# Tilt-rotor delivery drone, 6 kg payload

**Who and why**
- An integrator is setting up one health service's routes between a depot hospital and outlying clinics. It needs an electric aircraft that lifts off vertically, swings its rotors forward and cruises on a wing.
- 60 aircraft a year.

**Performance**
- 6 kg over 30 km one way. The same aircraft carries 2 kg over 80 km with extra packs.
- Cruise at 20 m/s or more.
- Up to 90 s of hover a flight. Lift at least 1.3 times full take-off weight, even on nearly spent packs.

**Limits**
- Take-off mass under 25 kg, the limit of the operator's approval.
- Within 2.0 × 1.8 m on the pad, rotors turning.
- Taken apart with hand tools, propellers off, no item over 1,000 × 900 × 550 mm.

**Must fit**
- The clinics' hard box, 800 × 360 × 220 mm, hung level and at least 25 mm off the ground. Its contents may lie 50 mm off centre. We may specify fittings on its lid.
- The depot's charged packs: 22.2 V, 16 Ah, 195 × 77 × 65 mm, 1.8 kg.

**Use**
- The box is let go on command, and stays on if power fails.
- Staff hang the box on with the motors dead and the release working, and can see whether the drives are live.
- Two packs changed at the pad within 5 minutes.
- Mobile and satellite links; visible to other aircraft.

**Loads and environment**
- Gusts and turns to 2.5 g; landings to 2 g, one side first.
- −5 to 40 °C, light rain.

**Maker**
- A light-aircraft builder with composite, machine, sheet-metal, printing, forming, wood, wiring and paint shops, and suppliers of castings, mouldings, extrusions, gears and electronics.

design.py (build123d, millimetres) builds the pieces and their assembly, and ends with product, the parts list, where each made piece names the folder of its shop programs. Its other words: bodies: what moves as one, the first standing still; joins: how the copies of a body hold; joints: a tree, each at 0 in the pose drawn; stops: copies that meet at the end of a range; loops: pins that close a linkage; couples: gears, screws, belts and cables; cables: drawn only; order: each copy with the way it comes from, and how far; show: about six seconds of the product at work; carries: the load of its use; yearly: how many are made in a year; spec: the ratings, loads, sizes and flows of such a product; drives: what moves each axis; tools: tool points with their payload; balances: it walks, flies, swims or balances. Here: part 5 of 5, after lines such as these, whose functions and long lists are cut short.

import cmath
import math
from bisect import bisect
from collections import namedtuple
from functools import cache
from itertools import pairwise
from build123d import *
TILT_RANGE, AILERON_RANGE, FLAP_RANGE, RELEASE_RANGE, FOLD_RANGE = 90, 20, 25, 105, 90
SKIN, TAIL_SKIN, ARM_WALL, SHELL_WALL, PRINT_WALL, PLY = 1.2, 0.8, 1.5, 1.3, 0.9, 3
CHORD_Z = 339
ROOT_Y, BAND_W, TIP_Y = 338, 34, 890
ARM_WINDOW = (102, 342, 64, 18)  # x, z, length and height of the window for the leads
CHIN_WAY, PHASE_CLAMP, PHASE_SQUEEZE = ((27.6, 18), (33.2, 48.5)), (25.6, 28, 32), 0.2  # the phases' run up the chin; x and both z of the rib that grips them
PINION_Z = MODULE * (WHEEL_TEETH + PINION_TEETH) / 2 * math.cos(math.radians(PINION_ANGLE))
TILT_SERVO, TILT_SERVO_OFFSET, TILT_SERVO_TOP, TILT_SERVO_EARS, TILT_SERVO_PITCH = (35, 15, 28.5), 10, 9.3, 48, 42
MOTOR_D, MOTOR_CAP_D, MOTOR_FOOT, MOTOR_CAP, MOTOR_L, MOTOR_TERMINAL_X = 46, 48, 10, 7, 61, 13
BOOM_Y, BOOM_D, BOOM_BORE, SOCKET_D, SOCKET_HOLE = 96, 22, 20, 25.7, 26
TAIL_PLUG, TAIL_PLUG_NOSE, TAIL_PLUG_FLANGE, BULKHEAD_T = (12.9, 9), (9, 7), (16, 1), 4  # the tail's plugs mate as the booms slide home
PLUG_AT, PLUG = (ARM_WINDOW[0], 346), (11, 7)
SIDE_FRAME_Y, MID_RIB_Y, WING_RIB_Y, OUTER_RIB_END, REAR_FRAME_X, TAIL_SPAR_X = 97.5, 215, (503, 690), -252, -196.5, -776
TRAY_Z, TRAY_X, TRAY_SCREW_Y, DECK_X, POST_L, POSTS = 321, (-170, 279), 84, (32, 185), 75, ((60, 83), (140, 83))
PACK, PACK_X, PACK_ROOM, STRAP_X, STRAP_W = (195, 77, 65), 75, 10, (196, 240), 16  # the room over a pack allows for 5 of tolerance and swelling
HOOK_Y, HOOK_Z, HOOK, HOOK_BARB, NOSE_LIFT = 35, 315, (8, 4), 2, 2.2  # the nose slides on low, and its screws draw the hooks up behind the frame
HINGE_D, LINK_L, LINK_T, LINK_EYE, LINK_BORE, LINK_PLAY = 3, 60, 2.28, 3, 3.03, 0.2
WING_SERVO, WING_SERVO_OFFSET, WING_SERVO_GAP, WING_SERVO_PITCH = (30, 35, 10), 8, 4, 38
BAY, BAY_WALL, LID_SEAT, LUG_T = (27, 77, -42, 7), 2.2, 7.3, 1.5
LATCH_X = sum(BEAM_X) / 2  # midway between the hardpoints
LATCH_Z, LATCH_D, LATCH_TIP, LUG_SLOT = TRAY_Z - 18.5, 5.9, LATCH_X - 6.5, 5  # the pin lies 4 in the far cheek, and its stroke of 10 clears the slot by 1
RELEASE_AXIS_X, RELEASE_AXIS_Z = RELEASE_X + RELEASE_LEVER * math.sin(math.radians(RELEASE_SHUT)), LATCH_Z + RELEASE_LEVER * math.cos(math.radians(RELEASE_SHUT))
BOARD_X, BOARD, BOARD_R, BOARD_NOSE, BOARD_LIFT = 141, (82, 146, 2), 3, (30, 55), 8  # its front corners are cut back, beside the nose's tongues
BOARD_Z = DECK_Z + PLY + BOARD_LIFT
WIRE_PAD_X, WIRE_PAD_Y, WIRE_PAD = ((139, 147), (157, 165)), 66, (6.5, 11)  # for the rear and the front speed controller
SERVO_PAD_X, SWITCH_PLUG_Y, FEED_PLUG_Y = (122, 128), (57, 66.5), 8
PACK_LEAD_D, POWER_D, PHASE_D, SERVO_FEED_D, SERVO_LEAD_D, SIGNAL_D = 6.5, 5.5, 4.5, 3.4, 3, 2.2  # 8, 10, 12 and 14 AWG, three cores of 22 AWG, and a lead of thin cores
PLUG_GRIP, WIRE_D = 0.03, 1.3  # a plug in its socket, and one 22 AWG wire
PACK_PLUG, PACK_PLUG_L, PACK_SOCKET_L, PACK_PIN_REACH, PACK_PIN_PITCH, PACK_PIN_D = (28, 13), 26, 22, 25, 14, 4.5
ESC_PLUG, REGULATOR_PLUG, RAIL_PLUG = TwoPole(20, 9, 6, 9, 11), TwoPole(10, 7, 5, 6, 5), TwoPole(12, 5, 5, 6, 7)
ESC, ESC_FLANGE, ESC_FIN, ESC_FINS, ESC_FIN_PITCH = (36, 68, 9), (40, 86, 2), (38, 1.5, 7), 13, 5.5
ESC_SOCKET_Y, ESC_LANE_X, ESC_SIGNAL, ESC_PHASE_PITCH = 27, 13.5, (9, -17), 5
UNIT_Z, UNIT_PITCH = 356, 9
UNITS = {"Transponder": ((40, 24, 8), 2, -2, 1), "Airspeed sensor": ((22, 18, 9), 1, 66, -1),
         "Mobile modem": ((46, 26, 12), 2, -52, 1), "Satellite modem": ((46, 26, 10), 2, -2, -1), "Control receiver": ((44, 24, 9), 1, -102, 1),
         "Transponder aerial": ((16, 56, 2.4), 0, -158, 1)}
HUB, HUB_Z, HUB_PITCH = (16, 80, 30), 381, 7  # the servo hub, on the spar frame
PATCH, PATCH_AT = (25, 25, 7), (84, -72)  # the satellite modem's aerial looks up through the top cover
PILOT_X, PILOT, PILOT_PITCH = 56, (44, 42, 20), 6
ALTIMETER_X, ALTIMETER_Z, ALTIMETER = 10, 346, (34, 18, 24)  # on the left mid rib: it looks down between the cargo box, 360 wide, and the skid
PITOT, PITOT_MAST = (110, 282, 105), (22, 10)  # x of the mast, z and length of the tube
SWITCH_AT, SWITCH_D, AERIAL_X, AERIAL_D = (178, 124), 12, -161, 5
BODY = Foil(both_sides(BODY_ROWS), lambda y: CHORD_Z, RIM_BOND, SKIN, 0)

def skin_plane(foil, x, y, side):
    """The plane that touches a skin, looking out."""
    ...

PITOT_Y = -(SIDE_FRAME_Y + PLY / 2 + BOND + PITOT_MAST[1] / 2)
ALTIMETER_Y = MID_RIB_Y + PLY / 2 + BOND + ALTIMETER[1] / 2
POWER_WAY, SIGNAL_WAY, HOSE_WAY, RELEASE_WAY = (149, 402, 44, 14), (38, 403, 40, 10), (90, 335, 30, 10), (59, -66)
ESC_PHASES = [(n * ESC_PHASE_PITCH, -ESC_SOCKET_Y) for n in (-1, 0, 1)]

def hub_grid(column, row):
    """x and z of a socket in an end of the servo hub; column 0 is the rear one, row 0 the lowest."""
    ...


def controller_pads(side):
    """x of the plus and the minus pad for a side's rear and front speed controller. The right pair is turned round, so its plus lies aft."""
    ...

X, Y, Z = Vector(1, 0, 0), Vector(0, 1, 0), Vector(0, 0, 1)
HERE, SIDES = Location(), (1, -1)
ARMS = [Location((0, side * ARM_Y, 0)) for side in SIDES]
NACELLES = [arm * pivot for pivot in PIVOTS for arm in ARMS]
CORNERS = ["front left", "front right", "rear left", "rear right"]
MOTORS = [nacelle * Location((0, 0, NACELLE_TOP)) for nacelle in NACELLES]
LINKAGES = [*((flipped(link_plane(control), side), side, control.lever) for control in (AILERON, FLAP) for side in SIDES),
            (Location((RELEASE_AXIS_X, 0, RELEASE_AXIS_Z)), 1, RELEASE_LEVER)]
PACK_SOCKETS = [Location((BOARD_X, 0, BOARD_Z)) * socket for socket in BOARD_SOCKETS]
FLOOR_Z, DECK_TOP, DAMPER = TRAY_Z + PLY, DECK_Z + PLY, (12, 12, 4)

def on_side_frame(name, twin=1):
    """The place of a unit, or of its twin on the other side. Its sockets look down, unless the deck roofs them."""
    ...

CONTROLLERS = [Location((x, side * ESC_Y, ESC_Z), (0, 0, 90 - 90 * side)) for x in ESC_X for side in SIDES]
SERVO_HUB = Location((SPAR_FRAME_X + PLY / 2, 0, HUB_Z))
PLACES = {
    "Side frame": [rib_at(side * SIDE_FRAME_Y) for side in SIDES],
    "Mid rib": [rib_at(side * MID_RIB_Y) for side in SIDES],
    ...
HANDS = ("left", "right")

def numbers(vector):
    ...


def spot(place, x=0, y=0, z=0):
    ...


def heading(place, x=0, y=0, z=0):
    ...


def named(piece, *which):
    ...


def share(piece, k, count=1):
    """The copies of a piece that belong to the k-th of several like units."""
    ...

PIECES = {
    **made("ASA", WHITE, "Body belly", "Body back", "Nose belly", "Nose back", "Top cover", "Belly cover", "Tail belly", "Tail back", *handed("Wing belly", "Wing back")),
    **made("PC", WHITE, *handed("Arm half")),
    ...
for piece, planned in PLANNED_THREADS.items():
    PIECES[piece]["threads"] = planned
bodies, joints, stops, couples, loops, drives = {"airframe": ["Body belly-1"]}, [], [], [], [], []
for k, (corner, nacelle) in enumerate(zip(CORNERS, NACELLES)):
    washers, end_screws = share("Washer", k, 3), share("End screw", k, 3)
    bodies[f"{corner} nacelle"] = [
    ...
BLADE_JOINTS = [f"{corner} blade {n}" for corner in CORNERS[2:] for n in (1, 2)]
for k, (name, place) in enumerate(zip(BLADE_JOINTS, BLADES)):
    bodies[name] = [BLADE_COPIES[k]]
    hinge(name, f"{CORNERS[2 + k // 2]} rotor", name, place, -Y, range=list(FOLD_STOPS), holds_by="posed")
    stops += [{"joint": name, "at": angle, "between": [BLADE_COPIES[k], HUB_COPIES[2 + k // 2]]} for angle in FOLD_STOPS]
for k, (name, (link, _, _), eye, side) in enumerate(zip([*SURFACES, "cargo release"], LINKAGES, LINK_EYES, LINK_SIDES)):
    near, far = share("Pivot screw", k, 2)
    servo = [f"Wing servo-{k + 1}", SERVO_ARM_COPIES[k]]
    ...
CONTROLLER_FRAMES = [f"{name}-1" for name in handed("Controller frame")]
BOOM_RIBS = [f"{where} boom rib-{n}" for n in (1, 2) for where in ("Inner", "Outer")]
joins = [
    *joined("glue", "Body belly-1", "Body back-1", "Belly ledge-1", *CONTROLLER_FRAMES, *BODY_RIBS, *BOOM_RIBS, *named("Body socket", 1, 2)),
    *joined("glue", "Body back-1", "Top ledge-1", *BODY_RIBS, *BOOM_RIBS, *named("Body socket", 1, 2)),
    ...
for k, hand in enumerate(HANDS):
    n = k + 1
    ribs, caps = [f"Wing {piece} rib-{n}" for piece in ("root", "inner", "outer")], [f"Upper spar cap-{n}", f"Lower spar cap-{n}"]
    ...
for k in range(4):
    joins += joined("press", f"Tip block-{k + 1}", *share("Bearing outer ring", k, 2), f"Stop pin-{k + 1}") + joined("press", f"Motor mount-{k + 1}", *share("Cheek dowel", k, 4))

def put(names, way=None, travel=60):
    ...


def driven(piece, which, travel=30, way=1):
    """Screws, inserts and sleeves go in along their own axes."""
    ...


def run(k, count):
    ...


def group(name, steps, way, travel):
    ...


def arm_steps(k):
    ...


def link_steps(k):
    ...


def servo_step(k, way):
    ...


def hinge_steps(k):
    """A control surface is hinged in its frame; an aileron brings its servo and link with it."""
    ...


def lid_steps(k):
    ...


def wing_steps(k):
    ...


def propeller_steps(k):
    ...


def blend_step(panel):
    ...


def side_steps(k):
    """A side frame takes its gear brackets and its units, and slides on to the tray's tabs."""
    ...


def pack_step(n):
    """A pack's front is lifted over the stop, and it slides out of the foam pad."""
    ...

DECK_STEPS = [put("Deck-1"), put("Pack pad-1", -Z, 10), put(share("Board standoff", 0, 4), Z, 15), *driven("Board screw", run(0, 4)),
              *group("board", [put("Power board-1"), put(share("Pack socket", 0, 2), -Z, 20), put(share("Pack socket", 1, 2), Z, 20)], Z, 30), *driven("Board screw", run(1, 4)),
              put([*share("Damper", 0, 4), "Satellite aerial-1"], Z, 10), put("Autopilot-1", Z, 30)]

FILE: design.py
FRAME_STEPS = [
    put("Tray-1"), put(named("Cross beam", 1, 2), -Z, 30), *driven("Large washer", run(3, 4), 10), *driven("Tray screw", run(0, 4)), put(share("Hardpoint", 0, 4), -Z, 20),
    put(share("Deck post", 0, 4), Z, 20), *driven("Post screw", run(0, 4)),
    put(["Latch block-1", "Release cradle-1"], -Z, 30), *driven("Latch screw", run(0, 4)), *driven("Servo insert", run(4, 2), 15),
    put("Latch pin-1", X, 40), *driven("Latch plunger", (1,), 15), servo_step(4, -Z), *driven("Release servo screw", (1, 2)), *link_steps(4),
    put(["Spar frame-1", *named("Pack stop", 1, 2)], Z, 30), put("Servo hub-1", X, 20),
    *side_steps(0), *side_steps(1), *driven("Regulator plug", (1, 2), 10), *driven("Servo rail plug", run(0, 4), 10),
    put("Spar tube-1", Y, 500), *(put(share("Rib comb", k, 2), Y * side, 20) for k, side in enumerate(SIDES)),
    *(put(f"{piece}-{k + 1}", Y * side, 180) for k, side in enumerate(SIDES) for piece in ("Rear spar tube", "Mid rib", "Root rib")),
    put("Front frame-1", X, 110), put("Rear frame-1", -X, 30), put(["Shelf-1", *BOOM_RIBS], -X, 30), put(named("Satellite receiver", 1, 2), Z, 30),
    *group("deck", DECK_STEPS, Z, 60), *driven("Post screw", run(1, 4)),
]
TAIL_STEPS = [
    put("Tail belly-1"), put("Tail rib-1", Z, 50), put("Tail spar-1", Z, 80), *group("tail tip left", hinge_steps(2), Z, 80), *group("tail tip right", hinge_steps(3), Z, 80),
    put("Tail back-1", Z, 100), put(named("Tail socket", 1, 2), X, 160), blend_step("Tail"), put(named("Boom", 1, 2), X, 110), put(named("Boom ferrule", 1, 2), X, 40),
    put(named("Tail lead plug", 1, 2), X, 20),
    *(step for k in (2, 3) for step in (servo_step(k, heading(LINKAGES[k][0], *-Z)), *lid_steps(k), *link_steps(k))),
]
order = [
    put("Body belly-1"), *group("belly ledge", [put("Belly ledge-1"), *driven("Cover insert", run(1, 4), 15)], Z, 80),
    put(CONTROLLER_FRAMES, Z, 40), *driven("Controller insert", run(0, 8), 20), *group("frame", FRAME_STEPS, Z, 120),
    *group("back", [put("Body back-1"), put("Top ledge-1", -Z, 120), *driven("Cover insert", run(0, 4), 15)], Z, 150), put("Cover seal-1", Z, 30),
    put("Arming switch-1", skin_plane(BODY, *SWITCH_AT, 1).z_dir, 25),
    put(named("Body socket", 1, 2), -X, 170), blend_step("Body"), put(named("Tail lead socket", 1, 2), -X, 90),
    put(["Skid left-1", "Skid right-1"], -Z, 40), *driven("Skid screw", run(0, 8), 25), put(["Pitot tube-1", "Altimeter-1"], -Z, 50),
    *(step for k, side in enumerate(SIDES) for step in group(f"{HANDS[k]} arm", arm_steps(k), Y * side, 90)), *driven("Lock screw", (1, 2)),
    *(step for k in range(1, 5) for step in group(f"controller {k}", [put(f"Speed controller-{k}"), put(f"Controller plug-{k}", Z, 10)], -Z, 40)),
    *driven("Controller screw", run(0, 8), 20),
    *group("tail", TAIL_STEPS, -X, 90), *driven("Boom screw", (1, 2)),
    *(step for k, side in enumerate(SIDES) for step in group(f"{HANDS[k]} wing", wing_steps(k), Y * side, 170)), *driven("Lock screw", (3, 4)),
    pack_step(1), pack_step(2), {"put": named("Pack strap", 1, 2), "in_place": "tied"}, put(named("Pack plug", 1, 2), X, 40),
    {"group": "nose", "steps": [put("Nose belly-1"), put("Nose ring-1", Z, 110), *driven("Cover insert", (9, 10), 15), put("Nose back-1", Z, 110), put("Nose gasket-1", -X, 60)]},
    {"put": ["@nose"], "path": [[0, 0, -NOSE_LIFT], [120, 0, 0]]},
    *group("top cover", [put("Top cover-1"), put("Cover stiffener-1", -Z, 30), put("Aerial-1", skin_plane(BODY, AERIAL_X, 0, 1).z_dir, 20)], Z, 40), *driven("Sealing washer", run(0, 6), 10),
    *driven("Cover screw", run(0, 4)), *driven("Nose screw", (1, 2), 35), put("Belly cover-1", -Z, 40), *driven("Cover screw", run(1, 4)),
    put(share("Buffer", 0, 4), -Z, 15),
    *(step for k in range(4) for step in propeller_steps(k)),
]


# ======== Wiring

RED, BLACK, GREY = "red rubber", "black rubber", "grey rubber"
POLES = ((1, RED), (-1, BLACK))
BOARD_TOP = BOARD_Z + BOARD[2]
CHANNEL_Y = -PLY / 2 - PHASE_D / 2 - 0.1  # in an arm, beside its web
FLOOR_LANES, DOWN_X = (91.5, 89, 86.6, 84.2, 81.4), 24.5  # on the tray, between a side frame and the room for the rear packs
LOOP_X = -175  # behind that room the 4G aerial's lead hangs in a loop, so that the top cover lifts far enough to unplug it


def laid(d, body, corners):
    """Points along straight runs between corners, and round the bend at each."""
    corners = [Vector(*p) for p in corners]
    ways = [(b - a).normalized() for a, b in pairwise(corners)]
    turns = [0, *(math.radians(u.get_angle(v)) for u, v in pairwise(ways)), 0]
    room = [(b - a).length / max(math.tan(s / 2) + math.tan(t / 2), 0.001) for (a, b), (s, t) in zip(pairwise(corners), pairwise(turns))]
    points = [(corners[0], ways[0])]
    for corner, (u, v), turn, limits in zip(corners[1:], pairwise(ways), turns[1:], pairwise(room)):
        radius = min(*limits, d * max(3.6, 5 / max(turn, 0.01)))
        middle = [(corner + (v - u).normalized() * radius * (1 / math.cos(turn / 2) - 1), (u + v).normalized())] if turn > 1 else []
        points += [(corner - u * radius * math.tan(turn / 2), u), *middle, (corner + v * radius * math.tan(turn / 2), v)]
    points.append((corners[-1], ways[-1]))
    apart = [points[0], *(p for before, p in pairwise(points) if (p[0] - before[0]).length > 0.5)]
    return [[body, numbers(p), numbers(way)] for p, way in apart]


def lead(d, finish, fixed, body=None, moving=()):
    """A lead that is laid in the airframe and may cross freely to a moving body."""
    return {"d": d, "finish": finish, "through": laid(d, "airframe", fixed) + (laid(d, body, moving) if body else [])}


def via(place, *corners):
    return [spot(place, *corner) for corner in corners]


def on_side(side, *corners):
    return [(x, side * y, z) for x, y, z in corners]


def pilot_socket(turn, column, row, straight=12):
    """Out of one of the autopilot's sockets, on its front (turn 0), left, rear or right."""
    reach = PILOT[turn % 180 // 90] / 2 - 2
    place = Location((PILOT_X, 0, DECK_TOP + DAMPER[2] + PILOT[2] / 2), (0, 0, turn))
    return via(place, *((reach + run, (column - 2.5) * PILOT_PITCH, 8 * row - 4) for run in (0, straight)))


def side_socket(side, k):
    """Out of the k-th socket, from the rear, on one side of the autopilot. The upper row is left free, under the rear packs' leads."""
    return pilot_socket(180 - 90 * side, 5 - k if side > 0 else k, 0, 20)


def unit_socket(name, k=0, twin=1, straight=14):
    """Into the k-th socket of a unit on a side frame."""
    (_, width, thick), count = UNITS[name][:2]
    return via(on_side_frame(name, twin), *(((k - (count - 1) / 2) * UNIT_PITCH, width / 2 + off, thick / 2) for off in (straight, -3)))


def hub_socket(side, column, row, straight=18):
    """Out of one of the sockets in an end of the servo hub."""
    x, z = hub_grid(column, row)
    return via(SERVO_HUB, *((x, side * (HUB[1] / 2 + off), z) for off in (-3, straight)))


def into_plug(place, plug, pole, straight):
    """Into the back of a two-pole plug, at its plus (pole 1) or its minus (pole -1)."""
    return via(place, *((pole * plug.pitch / 2, 0, plug.grip + off) for off in (straight, 0)))


def down_aft(side, lane, top=410):
    """Down behind the spar frame to the tray, from which a lead rises to its socket as a drip loop."""
    return on_side(side, (DOWN_X, FLOOR_LANES[lane], top), (DOWN_X, FLOOR_LANES[lane], FLOOR_Z + 5))


def three_wires(corners, across=Z):
    return [lead(WIRE_D, finish, [Vector(*p) + across * 1.4 * n for p in corners]) for n, finish in enumerate((BLACK, RED, "white rubber"), -1)]


def outboard(side, lane, x, z):
    """Through a side frame's signal window in one of its lanes, over the spar, and up to the mid rib at x and z."""
    start, level = SIGNAL_WAY[0] - 2 + 3.5 * lane, SIGNAL_WAY[1]
    return on_side(side, (start, 86, level), (start, 106, level), (start + 22, 150, z + 24), (x, 182, z + 17), (x, 206, z))


def pack_leads(k):
    front, turn, leads = PACK_X + PACK[0], 4 * PACK_LEAD_D, []
    for pole, finish in POLES:
        inlet = via(PACK_SOCKETS[k], *((PACK_PLUG_L + off, pole * PACK_PIN_PITCH / 2, PACK_PLUG[1] / 2) for off in (12, 0)))
        y = inlet[0][1]
        leads.append(lead(PACK_LEAD_D, finish, [(front, y, 348), (front + turn, y, 348), (front + turn, y, 396), *inlet]))
    return leads


def controller_socket(k, at, arch):
    """Down into a socket of the k-th speed controller, from an arch of some height."""
    return via(CONTROLLERS[k], (*at, ESC[2] + arch), (*at, ESC[2] - 3))


def controller_leads(k):
    """Supply and signal for a side's two speed controllers. The supply passes either side of the phases to its plug at the outer end, and the phases
    leave from the inner one: so a controller drops 40 out of its frame on its leads, and is plugged in the open."""
    side, level, leads = SIDES[k], BOARD_TOP + POWER_D / 2, []
    entry_y, entry_z = ESC_SOCKET_Y - ESC_PLUG.width / 2 - 1, ESC[2] + ESC_PLUG.grip / 2
    for n, pads in zip((k + 2, k), controller_pads(side)):
        for x, (pole, finish) in zip(pads, POLES):
            inlet = via(CONTROLLERS[n], (pole * ESC_LANE_X, -ESC_SOCKET_Y, entry_z + 2), (pole * ESC_LANE_X, -8, entry_z),
                        *((pole * ESC_PLUG.pitch / 2, entry_y - off, entry_z) for off in (8, 0)))
            lane = inlet[0][0]
            leads.append(lead(POWER_D, finish, [*on_side(side, (x, WIRE_PAD_Y, level), (x, 85, level), (x - 18, 122, 381), (lane, 172, 353), (lane, 215, 354)), *inlet]))
    for lane, n in ((3, k + 2), (4, k)):
        inlet = controller_socket(n, ESC_SIGNAL, 12)
        leads.append(lead(SIGNAL_D, GREY, [*side_socket(side, lane + 1), *outboard(side, lane, inlet[0][0], 353), *inlet]))
    return leads


# Each lead at a pivot: its offset in the arm's channel, its y and radius on the tip block's eye
PHASE_WAYS, SERVO_WAY = ((6.5, -6, 17), (1.9, -1.4, 17), (-2.7, -3.7, 21)), (-6.6, 0.6, 21.5)


def along_arm(k, x, way, clear=0):
    """From the arm's window through the keel, where the lead sags, and along the beam to the side of the eye away from the motor; a lead that crosses others keeps clear of the web."""
    offset, y, r = way
    runs = [(x, 300 + offset), (178, 288 + offset), (240, 271 + offset)] if k < 2 else [
        (x, 300 - offset), (-20, 312 - offset), (-140 - offset / 2, 324 - offset), (-204 - offset / 2, 378 - offset)]
    return [*via(ARMS[k % 2], *((p, CHANNEL_Y - clear * (n < 2), q) for n, (p, q) in enumerate(runs))),
            *via(NACELLES[k], (-45, CHANNEL_Y, offset - 5), (-22, min(CHANNEL_Y, y), 0.9 * offset - 12), (-10, y, 1.6 - r), (-3, y, 0.3 - r))]


def nacelle_leads(k):
    """Three phases and the tilt servo's lead wrap round the eye as on a drum, and the chin's rib grips the phases. Nothing holds them in the arm:
    tilting to cruise unwinds 30 of each, which slides back along the beam and deepens its sag in the keel. No bend is tighter than three diameters."""
    side, arm, nacelle, body = SIDES[k % 2], ARMS[k % 2], NACELLES[k], f"{CORNERS[k]} nacelle"
    (low_x, low_z), (high_x, high_z), leads = *CHIN_WAY, []
    outlets = sorted((controller_socket(k, at, 17) for at in ESC_PHASES), key=lambda outlet: -outlet[0][0])
    for outlet, way, lane in zip(outlets, PHASE_WAYS, (-1, 1, 0)):
        x, y, r = outlet[0][0], lane * PHASE_D, way[2]
        fixed = [*outlet[::-1], (x, side * 308, outlet[0][2]), spot(arm, x, CHANNEL_Y, ARM_WINDOW[1] + side), *along_arm(k, x, way)]
        leads.append(lead(PHASE_D, BLACK, fixed, body, via(nacelle, (r + 1.5, way[1] / 2 + y / 2, -1), (low_x, y, low_z), *((x, y, high_z) for x in (high_x, high_x - 16.5, MOTOR_TERMINAL_X)))))
    x = PLUG_AT[0] + 3.2 * SIDES[k // 2]
    fixed = [*hub_socket(side, 1 - k // 2, 3), *outboard(side, 2 - 2 * (k // 2), x, PLUG_AT[1]), spot(arm, x, CHANNEL_Y - 4, PLUG_AT[1]), *along_arm(k, x, SERVO_WAY, 4)]
    return [*leads, lead(SERVO_LEAD_D, GREY, fixed, body, via(nacelle, (SERVO_WAY[2] - 2, 7, -3), (15, 5, PINION_Z - TILT_SERVO[1] / 2)))]


SERVO_END = LINK_L - WING_SERVO_OFFSET + WING_SERVO[0] / 2


def surface_leads(k):
    """To an aileron's and a tail flap's servo, each over a plug that parts as the wing or the tail is drawn off."""
    side, (plug_x, plug_z), root = SIDES[k], PLUG_AT, ROOT_Y + BAND_W

    def into_bay(link, straight):
        return via(link, *((x, side * (BAY[2] + 7), 0) for x in (SERVO_END + straight, SERVO_END)))

    return [
        lead(SERVO_LEAD_D, GREY, [*hub_socket(side, 1, 2), *outboard(side, 1, plug_x, plug_z), (plug_x, side * (root - 8), plug_z)]),
        *three_wires([*on_side(side, (plug_x, root + 8, plug_z), (plug_x, 410, plug_z), (76, 480, 351), (76, 524, 351), (-40, 618, 354)), *into_bay(LINKAGES[k][0], 60)]),
        lead(SERVO_LEAD_D, GREY, [*hub_socket(side, 0, 1), *down_aft(side, 4, 377), *on_side(side, (-156, FLOOR_LANES[4], FLOOR_Z + 5), (-182, BOOM_Y, CHORD_Z)),
                                  spot(PLACES["Tail lead socket"][k], 0, 0, TAIL_PLUG[1] + 2)]),
        *three_wires([spot(PLACES["Tail lead plug"][k], 0, 0, -TAIL_PLUG[1]), (TAIL_SPAR_X - 13, side * BOOM_Y, CHORD_Z), *into_bay(LINKAGES[k + 2][0], 24)]),
    ]


def servo_feeds(k):
    """From the board to a side's regulator, and on to the servo hub."""
    side, level, (output, hub_input) = SIDES[k], BOARD_TOP + SERVO_FEED_D / 2, PLACES["Servo rail plug"][k::2]
    return [cable for n, (pole, finish) in enumerate(POLES) for cable in (
        lead(SERVO_FEED_D, finish, [*on_side(side, (SERVO_PAD_X[n], WIRE_PAD_Y, level), (SERVO_PAD_X[n], 93, level)), *into_plug(PLACES["Regulator plug"][k], REGULATOR_PLUG, pole, 10)]),
        lead(SERVO_FEED_D, finish, [*into_plug(hub_input, RAIL_PLUG, pole, 12)[::-1], (76, side * 90, 386 + 6 * n), *into_plug(output, RAIL_PLUG, pole, 12 + 6 * n)]))]


def avionics_leads():
    rear_edge, level, (way_x, way_y) = BOARD_X - BOARD[0] / 2, BOARD_TOP + 2, RELEASE_WAY
    switch, aerial, release = skin_plane(BODY, *SWITCH_AT, 1).location, skin_plane(BODY, AERIAL_X, 0, 1).location, LINKAGES[4][0]
    strip_x, floor = UNITS["Transponder aerial"][2] + UNITS["Transponder aerial"][0][0] / 2, FLOOR_Z + 5
    leads = [
        *(lead(SIGNAL_D, RED, [*via(switch, (-3 * way, 0, -14), (-3 * way, 0, -23)), (140, 103, 373 + 2 * way), (24 + 2 * way, 103, 373 + 2 * way), (24 + 2 * way, 103, 403), (30 + 2 * way, 86, 406), (72, y, 409), (90, y, level), (rear_edge, y, level)])
          for way, y in zip((-1, 1), SWITCH_PLUG_Y)),
        lead(SIGNAL_D, GREY, [*side_socket(1, 2), *down_aft(1, 0), *unit_socket("Transponder", 0, 1, 15)]),
        lead(SIGNAL_D, BLACK, [*unit_socket("Transponder", 1, 1, 10)[::-1], (-30, 94.7, 334), (-95, 94.7, 334), (-112, 94.7, 340), (strip_x, 94.7, 340)]),
        lead(SIGNAL_D, GREY, [*side_socket(1, 1), *down_aft(1, 1), *unit_socket("Mobile modem")]),
        lead(SIGNAL_D, BLACK, [spot(aerial, -AERIAL_D / 2, 0, -6), (LOOP_X, 0, 397), (LOOP_X, 0, 335), (LOOP_X, 30, 335), (LOOP_X, 45, 368), (LOOP_X, 89, 368),
                               (-140, 89, floor + 3), *unit_socket("Mobile modem", 1, 1, 11)]),
        lead(SIGNAL_D, GREY, [*side_socket(-1, 1), *down_aft(-1, 1), *unit_socket("Satellite modem")]),
        lead(SIGNAL_D, BLACK, [(PATCH_AT[0] - PATCH[0] / 2, PATCH_AT[1], DECK_TOP + 4), (56, PATCH_AT[1], DECK_TOP + 6), *down_aft(-1, 0), *unit_socket("Satellite modem", 1)]),
        lead(SIGNAL_D, GREY, [*side_socket(1, 3), *outboard(1, -1, ALTIMETER_X, 359), (ALTIMETER_X, ALTIMETER_Y, 359), (ALTIMETER_X, ALTIMETER_Y, ALTIMETER_Z)]),
        lead(SIGNAL_D, GREY, [*side_socket(-1, 3), (50, -62, 408), (48, -70, 390), (50, -91.5, 384), *unit_socket("Airspeed sensor", 0, 1, 17)]),
        lead(SIGNAL_D, GREY, [*side_socket(-1, 2), (44, -70, 410), (36, -70, 384.5), *hub_socket(-1, 0, 2, 8)[::-1]]),
        lead(SERVO_LEAD_D, GREY, [*hub_socket(-1, 0, 0, 36), (way_x - 1, way_y - 8, 367), (way_x, way_y, 345), (way_x, way_y, TRAY_Z - 9),
                                  (RELEASE_AXIS_X + SERVO_END + 12, way_y + 8, RELEASE_AXIS_Z), *via(release, (SERVO_END + 12, -33, 0), (SERVO_END, -33, 0))]),
        lead(3, "clear", [(PITOT[0], PITOT_Y, PITOT[1] + 44), (PITOT[0], PITOT_Y, HOSE_WAY[1] + 1.5), (70, -91.5, HOSE_WAY[1] - 1), (70, -91.5, UNIT_Z - UNITS["Airspeed sensor"][0][1] / 2)]),
    ]
    for side, puck in zip(SIDES, PLACES["Satellite receiver"]):
        leads += [
            lead(3, BLACK, [(rear_edge, side * FEED_PLUG_Y, level), (rear_edge - 7, side * FEED_PLUG_Y, level), *pilot_socket(0, 2.5 + 1.5 * side, 0, 8)[::-1]]),
            lead(SIGNAL_D, GREY, [*side_socket(side, 0), *down_aft(side, 2), *unit_socket("Control receiver", twin=side)]),
            lead(SIGNAL_D, GREY, [*pilot_socket(180, 2.5 - 2.5 * side, 0, 14), *down_aft(side, 3), *on_side(side, (-174, FLOOR_LANES[3], floor), (-180, 70, 350)), *via(puck, (48, 0, 12), (25, 0, 8))]),
        ]
    return leads


# Rails
#   22.2 V, 190 A in hover, 430 A peak: two packs in parallel, each with its fuse > 8 AWG, anti-spark plugs > power board, which reports their voltage; the speed controllers report the currents
#   22.2 V, switched: on each side of the board four MOSFETs > a 100 A fuse for each speed controller > 10 AWG, a keyed plug
#   7.4 V, 2 x 20 A, not switched: a 10 A fuse each > 15 A plugs > two servo regulators > 14 AWG, 30 A plugs > servo hub > a 5 A fuse for each servo; the servos take 22 A together, and 20 in flight, which one regulator gives alone
#   5 V, 2 x 2 A: two converters on the board, each behind its own 1 A fuse and not switched > two feeds of the autopilot > sensors and radios
# Drives
#   four motors, 65 A in hover, 107 A peak: three 12 AWG phases from a 120 A speed controller each; 10 AWG pairs from the board; the autopilot's outputs 1 to 4.
#     A hover lasts two minutes at most, and warms a controller by 30 K and the phases by 50; cruise cools them.
#   four tilt servos, 3 A, with their own encoders: the hub's outputs 1 to 4, 22 AWG through the arms
#   two aileron servos, 2 A: outputs 5 and 6, over the plugs at the wing roots
#   two tail servos, 2 A: outputs 7 and 8, over the plugs in the booms' ends
#   cargo release servo, 2 A: output 9
#   The hub takes its commands from the autopilot by a serial lead.
# Inputs, a lead each to the autopilot: two satellite receivers, airspeed sensor (a hose to the pitot tube), altimeter, transponder, two control receivers, two modems.
#   Transponder and modems have a coaxial lead to an aerial each.
# Stop: the arming switch turns the MOSFETs off, and so takes the supply from all four motors; autopilot and servos stay on, so cargo is hung on and taken off
#   with the rotors dead. Each of its two poles has its own lead, plug and gate drive for half of the MOSFETs on each side, and either keeps the drives on.
#   A resistor of 1 kilohm at each contact lets the board tell a closed contact from a shorted lead, at which it turns that half of the MOSFETs off.
#   The lamp in the switch, and a sense line to the autopilot, show when the drives are live, whatever the switch says. There are no brakes and no fans.
cables = [*(cable for k in range(2) for cable in (*pack_leads(k), *controller_leads(k), *servo_feeds(k), *surface_leads(k))),
          *(cable for k in range(4) for cable in nacelle_leads(k)), *avionics_leads()]


def flying(front, rear, **moves):
    rotors = {f"{corner} rotor": way * 360 * turns for corner, way, turns in zip(CORNERS, (-1, 1, 1, -1), (front, front, rear, rear))}
    return {**rotors, **{name.replace("_", " "): value for name, value in moves.items()}}


def tilted(angle):
    return {f"{corner} tilt": angle for corner in CORNERS}


def folded(angle):
    return {name: angle for name in BLADE_JOINTS}


def steered(way):
    return {**{f"aileron {hand}": way * side * AILERON_RANGE for hand, side in zip(HANDS, SIDES)}, **{f"tail flap {hand}": way * FLAP_RANGE for hand in HANDS}}


product = {
    "name": "Heavy Lift tilt-rotor delivery drone",
    "yearly": 60,
    "pieces": PIECES,
    "bodies": bodies,
    "joins": joins,
    "joints": joints,
    "stops": stops,
    "loops": loops,
    "couples": couples,
    "drives": drives,
    "tools": [{"on": "Latch pin-1", "at": [LATCH_X, 0, LATCH_Z], "payload_kg": 6}],
    "carries": [{"on": ["Latch pin-1"], "newtons": 60}],
    "balances": True,
    "cables": cables,
    "order": order,
    "show": [
        {"move": flying(2, 2), "seconds": 1, "steady": True},
        {"move": {**flying(5, 5), **tilted(TILT_RANGE)}, "seconds": 1.5, "steady": True},
        {"move": {**flying(6.5, 5), **folded(FOLD_RANGE), **steered(1)}, "seconds": 0.75, "steady": True},
        {"move": {**flying(8, 5), **steered(-1)}, "seconds": 0.75, "steady": True},
        {"move": {**flying(9, 6), **folded(0), **steered(0)}, "seconds": 0.5, "steady": True},
        {"move": {**flying(12, 9), **tilted(0)}, "seconds": 1.5, "steady": True},
        {"move": flying(13.5, 10.5, cargo_release=RELEASE_RANGE), "seconds": 0.75, "steady": True},
    ],
    "spec": {"size": [1530, 1780, None], "grams": 12000, "volts": 22.2, "watts": 4000,  # 8.4 kg empty, and two packs of 1.8 kg
             "work": [{"drive": "cargo release", "by": "motor", "out": "latch", "travel": 10, "newtons": 86, "rated": 600}],  # the pin's friction under 6 kg that lie 65 off centre, and the buffers' 20 N, and 4 N from the sprung ball
             "loads": [{"on": f"Motor stator-{k}", "newtons": 72, "way": [0, 0, 1], "at": spot(motor)} for k, motor in enumerate(MOTORS, 1)]},  # peak thrust
}
